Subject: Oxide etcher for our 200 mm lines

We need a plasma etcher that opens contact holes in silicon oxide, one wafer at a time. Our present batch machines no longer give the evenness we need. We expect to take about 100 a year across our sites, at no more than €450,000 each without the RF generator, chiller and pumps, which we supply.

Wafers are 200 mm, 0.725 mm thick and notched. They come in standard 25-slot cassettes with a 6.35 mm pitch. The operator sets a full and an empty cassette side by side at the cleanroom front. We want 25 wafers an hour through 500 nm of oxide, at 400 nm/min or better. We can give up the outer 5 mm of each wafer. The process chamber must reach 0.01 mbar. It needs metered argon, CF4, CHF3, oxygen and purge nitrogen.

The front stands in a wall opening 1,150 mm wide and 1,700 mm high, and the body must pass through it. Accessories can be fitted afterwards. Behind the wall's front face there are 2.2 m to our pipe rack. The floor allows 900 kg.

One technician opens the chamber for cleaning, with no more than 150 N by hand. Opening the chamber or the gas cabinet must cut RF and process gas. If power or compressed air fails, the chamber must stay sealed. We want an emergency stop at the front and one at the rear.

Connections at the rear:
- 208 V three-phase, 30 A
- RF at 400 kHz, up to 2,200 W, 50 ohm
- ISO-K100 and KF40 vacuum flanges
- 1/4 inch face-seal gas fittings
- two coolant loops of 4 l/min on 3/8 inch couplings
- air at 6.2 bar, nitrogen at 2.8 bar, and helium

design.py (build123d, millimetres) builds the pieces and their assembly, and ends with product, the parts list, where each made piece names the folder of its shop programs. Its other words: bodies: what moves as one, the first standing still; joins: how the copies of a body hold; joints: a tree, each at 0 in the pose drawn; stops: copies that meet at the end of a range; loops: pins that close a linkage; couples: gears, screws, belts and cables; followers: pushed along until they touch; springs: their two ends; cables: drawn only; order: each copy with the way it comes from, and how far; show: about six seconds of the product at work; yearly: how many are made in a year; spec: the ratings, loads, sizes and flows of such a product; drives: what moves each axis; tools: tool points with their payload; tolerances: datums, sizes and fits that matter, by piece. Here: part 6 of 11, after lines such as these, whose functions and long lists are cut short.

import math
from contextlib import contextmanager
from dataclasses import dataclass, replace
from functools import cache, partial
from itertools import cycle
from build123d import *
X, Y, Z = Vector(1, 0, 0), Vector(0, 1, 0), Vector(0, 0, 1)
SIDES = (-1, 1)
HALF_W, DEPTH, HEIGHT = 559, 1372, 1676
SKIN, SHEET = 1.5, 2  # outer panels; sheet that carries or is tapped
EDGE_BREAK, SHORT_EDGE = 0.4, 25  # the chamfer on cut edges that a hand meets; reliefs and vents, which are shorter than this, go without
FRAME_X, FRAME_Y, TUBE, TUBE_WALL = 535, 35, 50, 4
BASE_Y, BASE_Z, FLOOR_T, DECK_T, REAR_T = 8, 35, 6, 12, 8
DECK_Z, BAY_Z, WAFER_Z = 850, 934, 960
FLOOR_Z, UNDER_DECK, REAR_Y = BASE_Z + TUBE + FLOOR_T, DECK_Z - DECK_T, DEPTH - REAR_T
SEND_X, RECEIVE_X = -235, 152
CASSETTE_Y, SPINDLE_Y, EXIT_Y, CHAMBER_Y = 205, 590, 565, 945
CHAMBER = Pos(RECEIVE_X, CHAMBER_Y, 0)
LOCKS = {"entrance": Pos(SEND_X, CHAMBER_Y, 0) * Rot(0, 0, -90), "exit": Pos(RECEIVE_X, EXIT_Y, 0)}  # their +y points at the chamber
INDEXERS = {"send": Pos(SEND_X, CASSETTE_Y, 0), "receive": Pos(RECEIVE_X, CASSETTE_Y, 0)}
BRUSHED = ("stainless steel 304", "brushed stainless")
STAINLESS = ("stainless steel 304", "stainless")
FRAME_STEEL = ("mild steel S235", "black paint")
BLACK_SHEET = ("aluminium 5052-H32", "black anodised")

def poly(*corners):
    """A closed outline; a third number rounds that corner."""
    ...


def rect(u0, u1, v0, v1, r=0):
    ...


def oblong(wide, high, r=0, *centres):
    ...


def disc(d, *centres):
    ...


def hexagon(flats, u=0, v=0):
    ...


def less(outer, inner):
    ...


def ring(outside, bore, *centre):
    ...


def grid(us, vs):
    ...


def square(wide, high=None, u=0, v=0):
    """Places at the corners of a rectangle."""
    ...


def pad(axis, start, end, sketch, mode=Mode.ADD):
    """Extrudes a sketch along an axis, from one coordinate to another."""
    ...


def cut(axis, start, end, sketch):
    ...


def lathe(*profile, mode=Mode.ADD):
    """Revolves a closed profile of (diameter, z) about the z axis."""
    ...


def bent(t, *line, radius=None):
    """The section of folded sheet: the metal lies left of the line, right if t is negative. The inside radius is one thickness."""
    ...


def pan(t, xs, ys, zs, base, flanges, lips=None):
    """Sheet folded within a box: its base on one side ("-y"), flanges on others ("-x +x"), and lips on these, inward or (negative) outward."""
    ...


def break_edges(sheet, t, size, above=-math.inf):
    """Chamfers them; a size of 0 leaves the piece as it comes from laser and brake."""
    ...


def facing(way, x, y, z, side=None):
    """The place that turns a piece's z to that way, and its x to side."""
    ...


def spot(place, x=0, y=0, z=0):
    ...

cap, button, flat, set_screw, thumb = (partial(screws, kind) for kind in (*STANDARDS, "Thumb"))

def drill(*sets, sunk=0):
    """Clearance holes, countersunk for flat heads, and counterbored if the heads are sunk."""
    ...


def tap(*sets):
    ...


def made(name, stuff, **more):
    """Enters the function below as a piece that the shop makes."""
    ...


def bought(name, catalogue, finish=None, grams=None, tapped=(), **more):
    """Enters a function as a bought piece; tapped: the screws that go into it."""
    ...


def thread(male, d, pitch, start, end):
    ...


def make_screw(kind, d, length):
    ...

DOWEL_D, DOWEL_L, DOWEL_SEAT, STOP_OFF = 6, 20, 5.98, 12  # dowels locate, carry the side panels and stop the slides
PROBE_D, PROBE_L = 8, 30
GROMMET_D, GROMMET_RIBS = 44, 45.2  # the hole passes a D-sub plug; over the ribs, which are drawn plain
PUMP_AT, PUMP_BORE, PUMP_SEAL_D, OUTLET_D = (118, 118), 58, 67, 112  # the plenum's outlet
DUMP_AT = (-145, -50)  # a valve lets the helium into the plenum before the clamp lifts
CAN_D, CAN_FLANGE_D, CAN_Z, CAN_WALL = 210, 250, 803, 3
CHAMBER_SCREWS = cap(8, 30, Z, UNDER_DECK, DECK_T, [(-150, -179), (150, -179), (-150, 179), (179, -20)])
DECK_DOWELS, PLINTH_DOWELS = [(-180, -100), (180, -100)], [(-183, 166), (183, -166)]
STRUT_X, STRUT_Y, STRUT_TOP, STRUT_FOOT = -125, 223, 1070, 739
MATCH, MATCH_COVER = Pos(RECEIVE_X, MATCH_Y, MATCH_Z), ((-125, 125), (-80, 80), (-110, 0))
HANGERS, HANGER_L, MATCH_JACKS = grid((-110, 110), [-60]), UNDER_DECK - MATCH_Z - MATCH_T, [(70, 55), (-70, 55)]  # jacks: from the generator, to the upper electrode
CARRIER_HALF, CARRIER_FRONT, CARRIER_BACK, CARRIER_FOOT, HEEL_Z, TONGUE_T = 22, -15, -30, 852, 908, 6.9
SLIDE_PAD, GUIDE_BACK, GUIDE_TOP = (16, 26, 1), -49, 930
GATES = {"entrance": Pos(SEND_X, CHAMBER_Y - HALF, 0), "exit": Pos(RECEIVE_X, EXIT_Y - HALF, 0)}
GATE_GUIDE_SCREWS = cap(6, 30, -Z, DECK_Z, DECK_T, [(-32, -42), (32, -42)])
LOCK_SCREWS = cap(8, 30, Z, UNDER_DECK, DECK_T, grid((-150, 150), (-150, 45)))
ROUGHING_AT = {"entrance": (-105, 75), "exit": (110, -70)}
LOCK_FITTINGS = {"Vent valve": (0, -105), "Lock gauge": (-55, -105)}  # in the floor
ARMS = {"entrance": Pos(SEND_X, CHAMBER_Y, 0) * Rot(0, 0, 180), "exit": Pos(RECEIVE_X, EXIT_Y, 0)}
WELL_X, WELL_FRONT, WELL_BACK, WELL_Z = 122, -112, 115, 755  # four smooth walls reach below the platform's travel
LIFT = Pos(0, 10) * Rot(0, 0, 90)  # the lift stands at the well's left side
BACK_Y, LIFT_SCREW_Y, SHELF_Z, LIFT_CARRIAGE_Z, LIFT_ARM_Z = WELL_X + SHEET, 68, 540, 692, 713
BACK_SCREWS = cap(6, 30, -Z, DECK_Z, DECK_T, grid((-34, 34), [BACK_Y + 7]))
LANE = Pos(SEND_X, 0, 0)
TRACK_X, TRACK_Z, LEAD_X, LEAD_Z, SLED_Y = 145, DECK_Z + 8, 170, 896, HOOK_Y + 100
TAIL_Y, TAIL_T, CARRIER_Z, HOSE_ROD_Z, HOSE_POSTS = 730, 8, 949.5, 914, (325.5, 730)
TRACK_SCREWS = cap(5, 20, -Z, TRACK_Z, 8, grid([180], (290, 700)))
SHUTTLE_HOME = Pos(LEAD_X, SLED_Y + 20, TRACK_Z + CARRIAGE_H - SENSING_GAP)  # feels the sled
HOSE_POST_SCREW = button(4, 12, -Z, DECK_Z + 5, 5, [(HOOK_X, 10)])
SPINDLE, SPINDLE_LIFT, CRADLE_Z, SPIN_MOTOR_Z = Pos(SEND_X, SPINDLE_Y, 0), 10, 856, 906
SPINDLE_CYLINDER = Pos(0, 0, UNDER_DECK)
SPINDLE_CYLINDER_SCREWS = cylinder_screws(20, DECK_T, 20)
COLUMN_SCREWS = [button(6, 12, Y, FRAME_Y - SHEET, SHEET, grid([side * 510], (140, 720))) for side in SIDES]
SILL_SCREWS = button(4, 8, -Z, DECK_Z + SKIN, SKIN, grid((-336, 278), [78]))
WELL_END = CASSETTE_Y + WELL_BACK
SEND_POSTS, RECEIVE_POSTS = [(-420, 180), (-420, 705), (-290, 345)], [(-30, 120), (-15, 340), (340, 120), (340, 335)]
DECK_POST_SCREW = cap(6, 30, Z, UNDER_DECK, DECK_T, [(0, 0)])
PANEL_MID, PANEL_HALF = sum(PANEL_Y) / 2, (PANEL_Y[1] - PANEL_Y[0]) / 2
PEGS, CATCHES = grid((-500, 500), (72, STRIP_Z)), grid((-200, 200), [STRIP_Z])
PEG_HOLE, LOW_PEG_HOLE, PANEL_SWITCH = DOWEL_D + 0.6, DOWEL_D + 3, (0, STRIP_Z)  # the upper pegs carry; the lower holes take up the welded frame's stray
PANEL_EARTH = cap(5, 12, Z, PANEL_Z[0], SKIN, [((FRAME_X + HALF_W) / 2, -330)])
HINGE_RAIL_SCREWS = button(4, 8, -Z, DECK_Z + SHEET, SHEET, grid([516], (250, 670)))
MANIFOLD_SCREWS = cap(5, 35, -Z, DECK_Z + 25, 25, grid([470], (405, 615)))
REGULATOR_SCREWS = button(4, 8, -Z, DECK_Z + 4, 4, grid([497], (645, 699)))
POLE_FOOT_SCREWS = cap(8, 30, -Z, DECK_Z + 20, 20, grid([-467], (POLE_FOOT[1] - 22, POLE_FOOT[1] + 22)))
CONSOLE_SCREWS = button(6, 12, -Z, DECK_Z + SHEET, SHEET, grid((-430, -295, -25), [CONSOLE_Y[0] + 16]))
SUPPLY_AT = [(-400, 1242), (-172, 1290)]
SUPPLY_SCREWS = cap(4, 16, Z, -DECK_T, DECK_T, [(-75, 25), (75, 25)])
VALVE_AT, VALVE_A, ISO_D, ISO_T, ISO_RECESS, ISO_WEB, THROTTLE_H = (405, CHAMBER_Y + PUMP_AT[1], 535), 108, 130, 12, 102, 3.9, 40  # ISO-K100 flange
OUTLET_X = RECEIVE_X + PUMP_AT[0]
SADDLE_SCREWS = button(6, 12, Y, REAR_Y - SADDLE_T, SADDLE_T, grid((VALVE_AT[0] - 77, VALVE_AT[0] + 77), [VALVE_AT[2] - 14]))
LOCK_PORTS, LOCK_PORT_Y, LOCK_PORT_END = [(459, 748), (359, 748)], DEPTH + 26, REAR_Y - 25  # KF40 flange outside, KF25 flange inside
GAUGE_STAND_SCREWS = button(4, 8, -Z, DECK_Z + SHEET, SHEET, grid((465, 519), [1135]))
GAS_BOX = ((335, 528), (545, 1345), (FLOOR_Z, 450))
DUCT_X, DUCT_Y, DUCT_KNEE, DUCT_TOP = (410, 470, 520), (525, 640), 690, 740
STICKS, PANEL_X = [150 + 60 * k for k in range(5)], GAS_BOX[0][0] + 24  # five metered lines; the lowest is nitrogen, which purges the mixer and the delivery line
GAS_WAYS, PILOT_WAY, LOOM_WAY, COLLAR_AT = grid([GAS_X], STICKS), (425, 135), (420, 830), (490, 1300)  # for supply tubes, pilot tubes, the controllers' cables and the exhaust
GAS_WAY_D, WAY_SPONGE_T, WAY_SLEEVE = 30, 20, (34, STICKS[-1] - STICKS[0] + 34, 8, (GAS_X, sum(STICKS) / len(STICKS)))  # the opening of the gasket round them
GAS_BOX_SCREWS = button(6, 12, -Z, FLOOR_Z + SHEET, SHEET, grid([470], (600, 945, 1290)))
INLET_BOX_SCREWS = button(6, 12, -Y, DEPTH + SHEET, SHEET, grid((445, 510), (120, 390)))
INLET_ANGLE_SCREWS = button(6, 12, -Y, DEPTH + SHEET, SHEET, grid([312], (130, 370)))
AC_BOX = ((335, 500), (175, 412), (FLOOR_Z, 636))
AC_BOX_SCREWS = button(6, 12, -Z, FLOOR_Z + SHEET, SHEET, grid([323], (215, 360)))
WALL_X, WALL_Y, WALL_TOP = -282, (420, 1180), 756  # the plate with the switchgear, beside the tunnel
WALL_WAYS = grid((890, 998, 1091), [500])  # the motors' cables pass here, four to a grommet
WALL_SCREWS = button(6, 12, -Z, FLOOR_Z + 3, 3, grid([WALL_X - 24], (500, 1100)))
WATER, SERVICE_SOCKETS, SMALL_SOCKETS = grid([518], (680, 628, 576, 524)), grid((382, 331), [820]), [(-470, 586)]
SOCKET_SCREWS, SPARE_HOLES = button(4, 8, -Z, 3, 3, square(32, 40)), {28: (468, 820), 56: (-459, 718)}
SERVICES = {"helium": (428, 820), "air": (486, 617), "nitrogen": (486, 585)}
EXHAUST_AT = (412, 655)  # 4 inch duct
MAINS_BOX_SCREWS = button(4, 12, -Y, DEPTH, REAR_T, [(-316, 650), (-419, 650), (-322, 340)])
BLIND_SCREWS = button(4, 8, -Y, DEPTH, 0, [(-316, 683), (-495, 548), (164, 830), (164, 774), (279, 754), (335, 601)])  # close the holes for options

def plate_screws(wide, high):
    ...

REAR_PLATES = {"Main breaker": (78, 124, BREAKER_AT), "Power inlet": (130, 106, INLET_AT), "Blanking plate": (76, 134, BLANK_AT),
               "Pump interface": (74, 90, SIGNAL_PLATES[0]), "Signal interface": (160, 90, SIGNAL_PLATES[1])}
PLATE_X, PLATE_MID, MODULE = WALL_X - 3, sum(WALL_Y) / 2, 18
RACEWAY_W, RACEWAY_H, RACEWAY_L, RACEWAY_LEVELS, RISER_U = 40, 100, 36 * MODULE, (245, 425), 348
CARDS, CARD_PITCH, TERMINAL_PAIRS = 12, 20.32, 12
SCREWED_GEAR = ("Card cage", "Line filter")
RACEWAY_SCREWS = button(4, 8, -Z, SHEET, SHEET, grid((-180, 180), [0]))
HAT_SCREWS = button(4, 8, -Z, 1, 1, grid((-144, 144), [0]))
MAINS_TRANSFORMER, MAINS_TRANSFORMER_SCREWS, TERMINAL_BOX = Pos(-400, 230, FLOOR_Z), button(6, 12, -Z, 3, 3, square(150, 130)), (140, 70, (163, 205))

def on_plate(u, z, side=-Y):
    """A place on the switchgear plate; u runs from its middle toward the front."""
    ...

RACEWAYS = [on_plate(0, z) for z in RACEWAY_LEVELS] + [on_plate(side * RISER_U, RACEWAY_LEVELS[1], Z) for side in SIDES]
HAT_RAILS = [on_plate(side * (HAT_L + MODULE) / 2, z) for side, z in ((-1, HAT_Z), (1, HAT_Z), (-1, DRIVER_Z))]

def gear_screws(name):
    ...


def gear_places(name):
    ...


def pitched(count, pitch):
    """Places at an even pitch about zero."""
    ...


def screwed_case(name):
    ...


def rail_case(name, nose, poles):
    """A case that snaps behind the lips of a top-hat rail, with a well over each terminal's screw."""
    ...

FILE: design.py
@bought("Motor driver", "two-axis motor driver 48 V 5 A for a top-hat rail, with safe torque off", "dark grey paint", 800)
def make_motor_driver():
    with BuildPart() as driver:
        wide, high, deep = rail_case("Motor driver", 120, 4)
        cut(Y, -high / 2, high / 2, oblong(6, 5, 0, *grid([wide / 2 - 3], range(16, deep - 10, 8))))  # heat sink
        pad(Z, deep, deep + 6, oblong(9, 18, 2, *grid((-12, 6), (-35, 0))))
        cut(Z, deep - 2, deep, oblong(26, 12, 0, (-3, 45)))
    return driver.part


@bought("Line filter", "three-phase line filter 30 A", "aluminium", 1200)
def make_line_filter():
    with BuildPart() as can:
        wide, high, deep = screwed_case("Line filter")
        cut(Z, deep - 20, deep, rect(-wide / 2, wide / 2, high / 2 - 20, high / 2))
        cut(Z, deep - 26, deep, disc(6, *grid([side * k * MODULE for side in SIDES for k in (1, 2, 3)], [high / 2 - 10])))
    return can.part


@bought("Main contactor", "three-pole contactor 40 A for a top-hat rail, coil 24 V", "light grey plastic", 850)
def make_main_contactor():
    with BuildPart() as contactor:
        _, _, deep = rail_case("Main contactor", 50, 3)
        cut(Z, deep - 3, deep, less(oblong(24, 18, 1), oblong(10, 10)))
    return contactor.part


@bought("Branch breaker", "circuit breaker 2-pole D10 for a top-hat rail", "white plastic", 250)
def make_branch_breaker():
    with BuildPart() as breaker:
        _, _, deep = rail_case("Branch breaker", 45, 2)
        pad(X, -15, 15, poly((-8, deep), (6, deep), (12, deep + 8, 1.5), (7, deep + 11, 1.5)))
    return breaker.part


@bought("Terminal row", f"row of {2 * TERMINAL_PAIRS} bridged terminals 6 mm2 for a top-hat rail, a fuse 5 x 20 in each pair", "grey plastic", 420)
def make_terminal_row():
    with BuildPart() as terminals:
        _, high, deep = rail_case("Terminal row", 16, 2 * TERMINAL_PAIRS)
        cut(Z, 0.6 * deep, deep, oblong(0.6, high, 0, *grid(pitched(2 * TERMINAL_PAIRS - 1, MODULE / 2), [0])))
    return terminals.part


@bought("Safety relay", "safety relay for stop buttons or guards, for a top-hat rail, two channels, three safety contacts and a signal contact, with its own 24 V supply", "yellow plastic", 400)
def make_safety_relay():
    with BuildPart() as relay:
        _, _, deep = rail_case("Safety relay", 56, 4)
        cut(Z, deep - 1, deep, disc(3, *grid([-8], pitched(3, 8))))
    return relay.part


@bought("Control transformer", "control transformer 208 V to 120 V, 1500 VA, with fused terminal box", "dark grey paint", 21000)
def make_control_transformer():
    wide, deep, (core_top, top) = TERMINAL_BOX
    with BuildPart() as transformer:
        pad(Z, 0, 3, oblong(174, 150, 4))
        pad(Z, 3, core_top, oblong(192, 84))
        pad(Z, 36, core_top - 33, oblong(126, 146, 26))
        pad(Y, -47, 47, disc(11, *square(168, 136, 0, core_top / 2 + 1.5)))
        pad(Z, core_top, top, oblong(wide, deep, 3))
        drill(MAINS_TRANSFORMER_SCREWS)
    return transformer.part


BOARD, BOARD_SIZE, BOARD_T, SPACER_L = on_plate(180, 160), (140, 80), 1.6, 10
BOARD_STUDS = button(3, 5, -Z, BOARD_T, BOARD_T, [*square(BOARD_SIZE[0] - 10, BOARD_SIZE[1] - 10), (0, -22), (0, 22)])
INTERLOCKS = ("lid", "guards", "gap cover", "RF cover", "gas door", "coolant", "exhaust", "vacuum")  # in series with the coils of the two relays
BOARD_PLUGS = {**{name: (14 * k - 49, 32) for k, name in enumerate(INTERLOCKS)}, "supply": (-49, -32), "RF": (21, -32), "gas": (49, -32)}
GAS_BOARD, GAS_BOARD_SIZE = facing(Y, 412, GAS_BOX[1][0] + SHEET, 365, -X), (100, 90)  # on the gas box's front wall

GAS_BOARD_STUDS = button(3, 5, -Z, BOARD_T, BOARD_T, square(GAS_BOARD_SIZE[0] - 10, GAS_BOARD_SIZE[1] - 10))
GAS_BOARD_PLUGS, CONTROLLER_PLUGS = {"signals": (0, -30), "supply": (-33, -30)}, grid(pitched(len(STICKS), MODULE), [28])
EARTH_BAR, EARTH_T = on_plate(-54, 170), 10
EARTH_BAR_SCREWS = cap(4, 16, -Z, EARTH_T, EARTH_T, grid((-66, 66), [0]))
EARTH_TERMINALS = grid(pitched(6, MODULE), [0])
SHROUD_X = PLATE_X - 116
SHROUD_SCREWS = button(6, 12, -Z, FLOOR_Z + SHEET, SHEET, grid([SHROUD_X - 18], (PLATE_MID - 240, PLATE_MID + 240)))
FRAME_EARTHS = [cap(5, 12, -Z, FLOOR_Z, 0, [at]) for at in ((-350, 854), (440, PANEL_MID + PANEL_EARTH.points[0].Y))]  # the leads from the earth bar, and to the right panel
AC_PLATE_SCREWS = button(4, 8, X, AC_BOX[0][0] - SHEET, SHEET, square(213, 440, sum(AC_BOX[1]) / 2, 370))
AC_RAIL, AC_EARTH = facing(X, AC_BOX[0][0], 280, 420, Z), cap(5, 12, X, AC_BOX[0][0] - SHEET, SHEET, [(280, 220)])


def bare_board(size, fixing):
    pad(Z, 0, BOARD_T, less(oblong(*size), disc(3.2, *[(p.X, p.Y) for p in fixing.points])))


@made("Interlock board", ("FR4", "green"))
def make_interlock_board():
    with BuildPart() as board:
        bare_board(BOARD_SIZE, BOARD_STUDS)
    return board.part


@made("Gas board", ("FR4", "green"))
def make_gas_board():
    with BuildPart() as board:  # feeds the flow controllers, and gathers their signals
        bare_board(GAS_BOARD_SIZE, GAS_BOARD_STUDS)
    return board.part


@bought("Board spacer", f"snap-lock board support {SPACER_L} high, stud M3, polyamide", "white plastic", 1, material="PA66", threads=thread(True, 3, 0.5, 0, -5))
def make_board_spacer():
    top = SPACER_L + BOARD_T + 0.1
    with BuildPart() as spacer:
        pad(Z, 0, SPACER_L, hexagon(5.5))
        lathe((0, -5), (3, -5), (3, top), (3.9, top), (2.4, top + 3), (0, top + 3))
        cut(Z, SPACER_L / 2, top + 3, oblong(1, 8))
    return spacer.part


@bought("Earth bar", "earth bar 15 x 10 x 150, copper, with six screw terminals M5", "copper", material="copper")
def make_earth_bar():
    with BuildPart() as bar:
        pad(Z, 0, EARTH_T, oblong(150, 15))
        drill(EARTH_BAR_SCREWS)
        add([Pos(*p, EARTH_T) * make_screw("Button", 5, 8) for p in EARTH_TERMINALS])
    return bar.part


@made("AC plate", BRUSHED)
def make_ac_plate():
    (back, _), ys, (foot, top) = AC_BOX
    with BuildPart() as plate:
        pad(X, back - SHEET, back, rect(*ys, foot + SHEET + 1, top, 3))
        drill(AC_PLATE_SCREWS, AC_EARTH)
        tap(HAT_SCREWS.at(AC_RAIL))
    return plate.part


@made("Mains shroud", ("galvanised steel DX51D", "zinc steel"))
def make_mains_shroud():
    with BuildPart() as shroud:  # covers filter, contactor, breakers and terminals, and comes off only with a key
        pad(Y, PLATE_MID - RISER_U, PLATE_MID + RISER_U, bent(SHEET, (SHROUD_X - 32, FLOOR_Z), (SHROUD_X, FLOOR_Z), (SHROUD_X, RACEWAY_LEVELS[1] + RACEWAY_W / 2), (PLATE_X - RACEWAY_H - 1, RACEWAY_LEVELS[1] + RACEWAY_W / 2)))
        drill(SHROUD_SCREWS)
    return shroud.part


@made("Switchgear plate", FRAME_STEEL)
def make_switchgear_plate():
    with BuildPart() as plate:
        pan(3, (WALL_X - 40, WALL_X), WALL_Y, (FLOOR_Z, WALL_TOP), "+x", "-y +y -z +z")
        cut(X, WALL_X - 3, WALL_X, disc(GROMMET_D, *WALL_WAYS))
        drill(WALL_SCREWS)
        tap(*[gear_screws(name).at(place) for name in SCREWED_GEAR for place in gear_places(name)], EARTH_BAR_SCREWS.at(EARTH_BAR), BOARD_STUDS.at(BOARD))
        tap(*[RACEWAY_SCREWS.at(place) for place in RACEWAYS], *[HAT_SCREWS.at(place) for place in HAT_RAILS])
    return plate.part


# ---------------------------------------------------------------- Frame
RAIL_X, TOP_RAIL_H, BASE_RAIL_Z = FRAME_X - TUBE / 2, 80, BASE_Z + TUBE / 2
TOP_RAIL_Z, UNDER_RAIL = UNDER_DECK - TOP_RAIL_H / 2, UNDER_DECK - TOP_RAIL_H
BASE_CROSSES, TOP_CROSSES = (BASE_Y + TUBE / 2, REAR_Y - TUBE / 2), (FRAME_Y + TUBE / 2, 665, 1215)
POSTS = grid((-RAIL_X, RAIL_X), [TOP_CROSSES[0]]) + grid((-307, 297), [TOP_CROSSES[2]])
FEET, FOOT_D, FOOT_H, FLOOR_PLATE_T = grid((-468, 468), BASE_CROSSES), 72, 26, 4
TUNNEL = (-280, 270, FLOOR_Z, 735)  # takes the generator cart
STRUT_AT = (RECEIVE_X + STRUT_X, CHAMBER_Y + STRUT_Y)
DECK_SLOTS = grid((331, 380), [1338])  # over the service sockets
HOSE_WAY, AIR_WAY, POWER_WAY, TROUGH_Y = (45, 1265), (462, 350), (-455, 1329), (160, 775)
DECK_WAYS = {"shuttle": (SEND_X + LEAD_X, 160), "spindle": (SEND_X - 55, SPINDLE_Y), "hook": (-125, 545), "console": (-38, 1270)}
LANES, RING_DROP = {"front": 420, "rear": 1308}, 104  # the signal cables cross the machine here, in rings under the deck
RINGS = grid((-440, -130, 40, 322), [LANES["front"]]) + grid((-300, -150, 0), [LANES["rear"]])
FLOW_SWITCH = ((200, POSTS[3][0] - TUBE / 2), (1222, 1290), (479, 650))
DECK_EYES = cap(8, 8, -Z, DECK_Z, 0, [(-450, 130), (450, 200), (-40, 1170)])  # for three eye bolts, which lift the bare plate
RAIL_SPARES, RAIL_VENTS = button(4, 8, -X, FRAME_X, 0, [(738, 776), (1272, 797), (1332, 776)]), [(910, 785), (1130, 785), (1272, 776)]  # for cable clips; holes that vent the welded tube
TROUGH_SCREWS = thumb(4, 8, Z, UNDER_RAIL - SKIN, SKIN, grid([RAIL_X], (200, 430, 768)))
LOOM_HANGERS, LOOM_HANGER_SCREWS = [Pos(0, y) for y in (910, 1128)], button(4, 8, Z, UNDER_RAIL - SHEET, SHEET, grid((RAIL_X - 10, RAIL_X + 10), [0]))
FLOW_SWITCH_SCREWS = cap(5, 12, X, FLOW_SWITCH[0][1] - 4, 4, grid([POSTS[3][1] - 5], (500, 630)))


def tube(axis, start, end, high=TUBE):
    pad(axis, start, end, less(oblong(TUBE, high, 6), oblong(TUBE - 2 * TUBE_WALL, high - 2 * TUBE_WALL, 2)))


def rail_holes(level):
    """Holes for the side panels' pegs, catches and switches, through both walls so that one rail serves both sides."""
    for d, places in ((DOWEL_SEAT, PEGS), (16, CATCHES), (PROBE_D, [PANEL_SWITCH])):
        if near := [(PANEL_MID + y, z - level) for y, z in places if abs(z - level) < TUBE]:
            cut(X, -TUBE / 2, TUBE / 2, disc(d, *near))


@made("Base rail", FRAME_STEEL)
def make_base_rail():
    with BuildPart() as rail:
        tube(Y, BASE_Y, REAR_Y)
        rail_holes(BASE_RAIL_Z)
    return rail.part


@made("Top rail", FRAME_STEEL)
def make_top_rail():
    with BuildPart() as rail:
        tube(Y, FRAME_Y, REAR_Y, TOP_RAIL_H)
        rail_holes(TOP_RAIL_Z)
        cut(X, 0, TUBE / 2, disc(4, *[(y, z - TOP_RAIL_Z) for y, z in RAIL_VENTS]))
        tap(*[fixing.seen_from(Pos(RAIL_X, 0, TOP_RAIL_Z)) for fixing in (TROUGH_SCREWS, RAIL_SPARES, *map(LOOM_HANGER_SCREWS.at, LOOM_HANGERS))])
    return rail.part


@made("Cross tube", FRAME_STEEL)
def make_cross_tube():
    with BuildPart() as cross:
        tube(X, TUBE - FRAME_X, FRAME_X - TUBE)
        cut(Z, -TUBE / 2, TUBE / 2, disc(26, *[(x, 0) for x, _ in FEET[::2]]))  # take the feet's bosses, or else vent the tube in the oven
    return cross.part


@made("Front post", FRAME_STEEL)
def make_front_post():
    with BuildPart() as post:
        tube(Z, BASE_Z + TUBE, UNDER_RAIL)
        tap(COLUMN_SCREWS[1].seen_from(Pos(*POSTS[1])))
    return post.part


@made("Rear post", FRAME_STEEL)
def make_rear_post():
    with BuildPart() as post:
        tube(Z, BASE_Z + TUBE, UNDER_DECK - TUBE)
        tap(FLOW_SWITCH_SCREWS.seen_from(Pos(*POSTS[3])))
    return post.part


@made("Cable trough", BRUSHED)
def make_cable_trough():
    with BuildPart() as trough:
        pan(SKIN, (FRAME_X - TUBE, FRAME_X), TROUGH_Y, (DUCT_TOP + 2, UNDER_RAIL), "+z", "-x +x")
        drill(TROUGH_SCREWS)
    return trough.part


@made("Loom hanger", BLACK_SHEET)
def make_loom_hanger():
    with BuildPart() as hanger:  # the tubes are tied to its holes
        pad(Y, -15, 15, bent(-SHEET, (RAIL_X - 18, UNDER_RAIL), (FRAME_X - 4, UNDER_RAIL), (FRAME_X - 4, UNDER_RAIL - 64)))
        cut(X, RAIL_X, FRAME_X, disc(4, *grid((-7, 7), range(UNDER_RAIL - 56, UNDER_RAIL - 10, 14))))
        drill(LOOM_HANGER_SCREWS)
    return hanger.part


@bought("Cable ring", "cable ring 56 x 100, polyamide, stud M5", "black plastic", 15, threads=thread(True, 5, 0.8, 0, 8))
def make_cable_ring():
    with BuildPart() as hanger:
        pad(X, -4, 4, less(rect(-31, 31, -RING_DROP - 3, 0, 6), rect(-28, 28, -RING_DROP, -4, 3)))
        pad(Z, 0, 8, disc(5))
    return hanger.part


@bought("Flow switch", "coolant flow switch 3/8 with relay, 2 to 15 L/min, 24 V", "#d8502c paint", 1100)
def make_flow_switch():
    (left, right), (front, back), (foot, top) = FLOW_SWITCH
    port = (back - 30, foot + 48)
    with BuildPart() as switch:
        pad(Y, front, back, rect(left, right, foot, top, 6))
        cut(Y, back - 12, back, rect(left + 5, right - 5, foot + 8, top - 40, 3))
        pad(X, right - 4, right, rect(front - 22, front + 5, foot + 10, top - 10, 4))
        pad(X, left - 66, left, disc(22, port))
        for nut in (left - 58, left - 22):
            pad(X, nut, nut + 22, hexagon(30, *port))
        cut(X, left - 66, left + 20, disc(7, port))
        drill(FLOW_SWITCH_SCREWS)
    return switch.part


@made("Foot boss", FRAME_STEEL, threads=thread(False, 16, 2, 0, TUBE))
def make_foot_boss():
    with BuildPart() as boss:
        pad(Z, 0, TUBE, ring(25.9, 16))
    return boss.part


@bought("Levelling foot", "levelling foot M16 x 55, steel base 72, 800 kg", "stainless", 750, threads=thread(True, 16, 2, FOOT_H, FOOT_H + 50))
def make_levelling_foot():
    with BuildPart() as foot:
        lathe((0, 0), (FOOT_D, 0), (FOOT_D, FOOT_H, 4), (16, FOOT_H), (16, FOOT_H + 50), (0, FOOT_H + 50))
    return foot.part


@made("Foot plate", STAINLESS)
def make_foot_plate():
    with BuildPart() as plate:
        pad(Z, 0, FLOOR_PLATE_T, oblong(154, 100, 3, (0, 10)))
    return plate.part


@made("Floor", FRAME_STEEL)
def make_floor(edge_break=EDGE_BREAK):
    with BuildPart() as floor:
        pad(Z, BASE_Z + TUBE, FLOOR_Z, less(rect(6 - FRAME_X, FRAME_X - 6, FRAME_Y + TUBE + 4, REAR_Y), oblong(TUBE + 2, TUBE + 2, 4, *POSTS[2:])))
        tap(GAS_BOX_SCREWS, AC_BOX_SCREWS, WALL_SCREWS, SHROUD_SCREWS, *FRAME_EARTHS, MAINS_TRANSFORMER_SCREWS.at(MAINS_TRANSFORMER))
        break_edges(floor, FLOOR_T, edge_break)
    return floor.part


@made("Deck", FRAME_STEEL, threads=DECK_EYES.threads)
def make_deck(edge_break=EDGE_BREAK):
    wells = [face for p in INDEXERS.values() for face in rect(p.position.X - BACK_Y - 0.5, p.position.X + BACK_Y + 0.5, CASSETTE_Y + WELL_FRONT - 1, WELL_END + SHEET + 0.5)]
    with BuildPart() as deck:
        pad(Z, UNDER_DECK, DECK_Z, less(rect(-FRAME_X, FRAME_X, FRAME_Y, REAR_Y), wells))
        cut(Z, UNDER_DECK, DECK_Z, disc(CAN_FLANGE_D + 4, (RECEIVE_X, CHAMBER_Y)) + disc(116, *[tuple(p.position)[:2] for p in ARMS.values()]) + oblong(64, 36, 17, (STRUT_AT[0] + 10, STRUT_AT[1])) + oblong(70, 44, 10, HOSE_WAY))
        cut(Z, UNDER_DECK, DECK_Z, disc(OUTLET_D + 4, (OUTLET_X, VALVE_AT[1])) + disc(66, *[tuple(spot(LOCKS[lock], *at))[:2] for lock, at in ROUGHING_AT.items()]))
        cut(Z, UNDER_DECK, DECK_Z, [CHAMBER * face for face in disc(DOWEL_SEAT, *DECK_DOWELS) + disc(24, DUMP_AT)])
        cut(Z, UNDER_DECK, DECK_Z, disc(16, (SEND_X, SPINDLE_Y)) + [gate * rect(-CARRIER_HALF - 2, CARRIER_HALF + 2, GUIDE_BACK - 8, 2, 2)[0] for gate in GATES.values()])
        cut(Z, UNDER_DECK, DECK_Z, disc(24, *DECK_WAYS.values(), tuple(spot(LANE * SHUTTLE_HOME))[:2]) + disc(GROMMET_D, AIR_WAY, POWER_WAY) + disc(5, *RINGS) + oblong(26, 12, 2, *DECK_SLOTS))
        cut(Z, UNDER_DECK, DECK_Z, disc(24, *[tuple(spot(place, *at))[:2] for place in LOCKS.values() for at in LOCK_FITTINGS.values()]) + disc(6, *[tuple(spot(MATCH, *p))[:2] for p in HANGERS]))
        drill(CHAMBER_SCREWS.at(CHAMBER), SPINDLE_CYLINDER_SCREWS.at(SPINDLE * SPINDLE_CYLINDER),
              *[LOCK_SCREWS.at(p) for p in LOCKS.values()], *[GATE_GUIDE_SCREWS.at(p) for p in GATES.values()], *[BACK_SCREWS.at(p * LIFT) for p in INDEXERS.values()],
              *[DECK_POST_SCREW.at(Pos(*p)) for p in SEND_POSTS + RECEIVE_POSTS], *[SUPPLY_SCREWS.at(Pos(*p, DECK_Z)) for p in SUPPLY_AT])
        tap(DECK_EYES, SILL_SCREWS, TRACK_SCREWS.at(LANE), HINGE_RAIL_SCREWS, MANIFOLD_SCREWS, REGULATOR_SCREWS, CONSOLE_SCREWS, GAUGE_STAND_SCREWS, POLE_FOOT_SCREWS,
            *[HOSE_POST_SCREW.at(Pos(SEND_X, y)) for y in HOSE_POSTS])
        break_edges(deck, DECK_T, edge_break)
    return deck.part


@made("Rear plate", FRAME_STEEL)
def make_rear_plate(edge_break=EDGE_BREAK):
    with BuildPart() as plate:
        pad(Y, REAR_Y, DEPTH, less(rect(-FRAME_X, FRAME_X, BASE_Z, DECK_Z), rect(*TUNNEL, 6)))
        cut(Y, REAR_Y, DEPTH, disc(ISO_D + 4, VALVE_AT[::2]) + disc(96, EXHAUST_AT) + disc(41.2, *LOCK_PORTS) + disc(20, *WATER) + disc(GAS_WAY_D, *GAS_WAYS) + [disc(*hole)[0] for hole in SPARE_HOLES.items()])
        cut(Y, REAR_Y, DEPTH, disc(28, *SERVICE_SOCKETS) + disc(16, *SMALL_SOCKETS, *SERVICES.values()) + [oblong(w - 26, h - 26, 2, at)[0] for w, h, at in REAR_PLATES.values()])
        cut(Y, REAR_Y, DEPTH - SHEET, disc(20, *SMALL_SOCKETS, *SERVICES.values()))
        drill(MAINS_BOX_SCREWS)
        tap(*map(SOCKET_SCREWS.at, on_face(Y, DEPTH, SERVICE_SOCKETS)))
        tap(BLIND_SCREWS, SADDLE_SCREWS, INLET_BOX_SCREWS, INLET_ANGLE_SCREWS, *[plate_screws(w, h).at(facing(Y, at[0], DEPTH, at[1])) for w, h, at in REAR_PLATES.values()])
        break_edges(plate, REAR_T, edge_break)
    return plate.part


@made("Strut lug", FRAME_STEEL, threads=[{"male": False, "d": 12, "pitch": 1.75, "from": [0, 0, STRUT_FOOT], "to": [0, 20, STRUT_FOOT]}])
def make_strut_lug():
    with BuildPart() as lug:
        pad(Y, 0, 20, less(poly((-30, UNDER_DECK - TUBE), (30, UNDER_DECK - TUBE), (16, STRUT_FOOT - 16, 12), (-16, STRUT_FOOT - 16, 12)), disc(12, (0, STRUT_FOOT))))
    return lug.part


# ---------------------------------------------------------------- Where each copy lies, in the order in which it is put
PLACES, BODIES, JOINS, ORDER = {}, {"frame": []}, [], []
BENCHES = [ORDER]
HOME, BELOW = Location(), 125  # from the deck to under the frame's top rails
THREADLOCKER = "glue"  # locks set screws, stop screws and the screws on piston rods, holds flush sensors, switches and catches at their set depth, and seals a plug
RING_NUT = "snap"
COLLET = "press"  # a push-in union is pressed onto its tube, and its collet grips all round until it is released


def copy_at(piece, place, body):
    PLACES.setdefault(piece, []).append(place)
    name = f"{piece}-{len(PLACES[piece])}"
    BODIES.setdefault(body, []).append(name)
    return name


def step(names, way, travel=400, **how):
    straight = {} if {"path", "in_place", "along"} & set(how) else {"from": [round(c, 4) for c in way], "travel": travel}
    BENCHES[-1].append({"put": names, **straight, **how})


def put(piece, *places, way=Z, travel=400, body="frame", join=(), **how):
    """One step: copies of a piece, the way they come from, and the copies that they are joined to, the kind last."""
    names = [copy_at(piece, place, body) for place in places or [HOME]]
    step(names, way, travel, **how)
    JOINS.extend([name, other, join[-1]] for name in names for other in join[:-1])
    return names[0] if len(names) == 1 else names
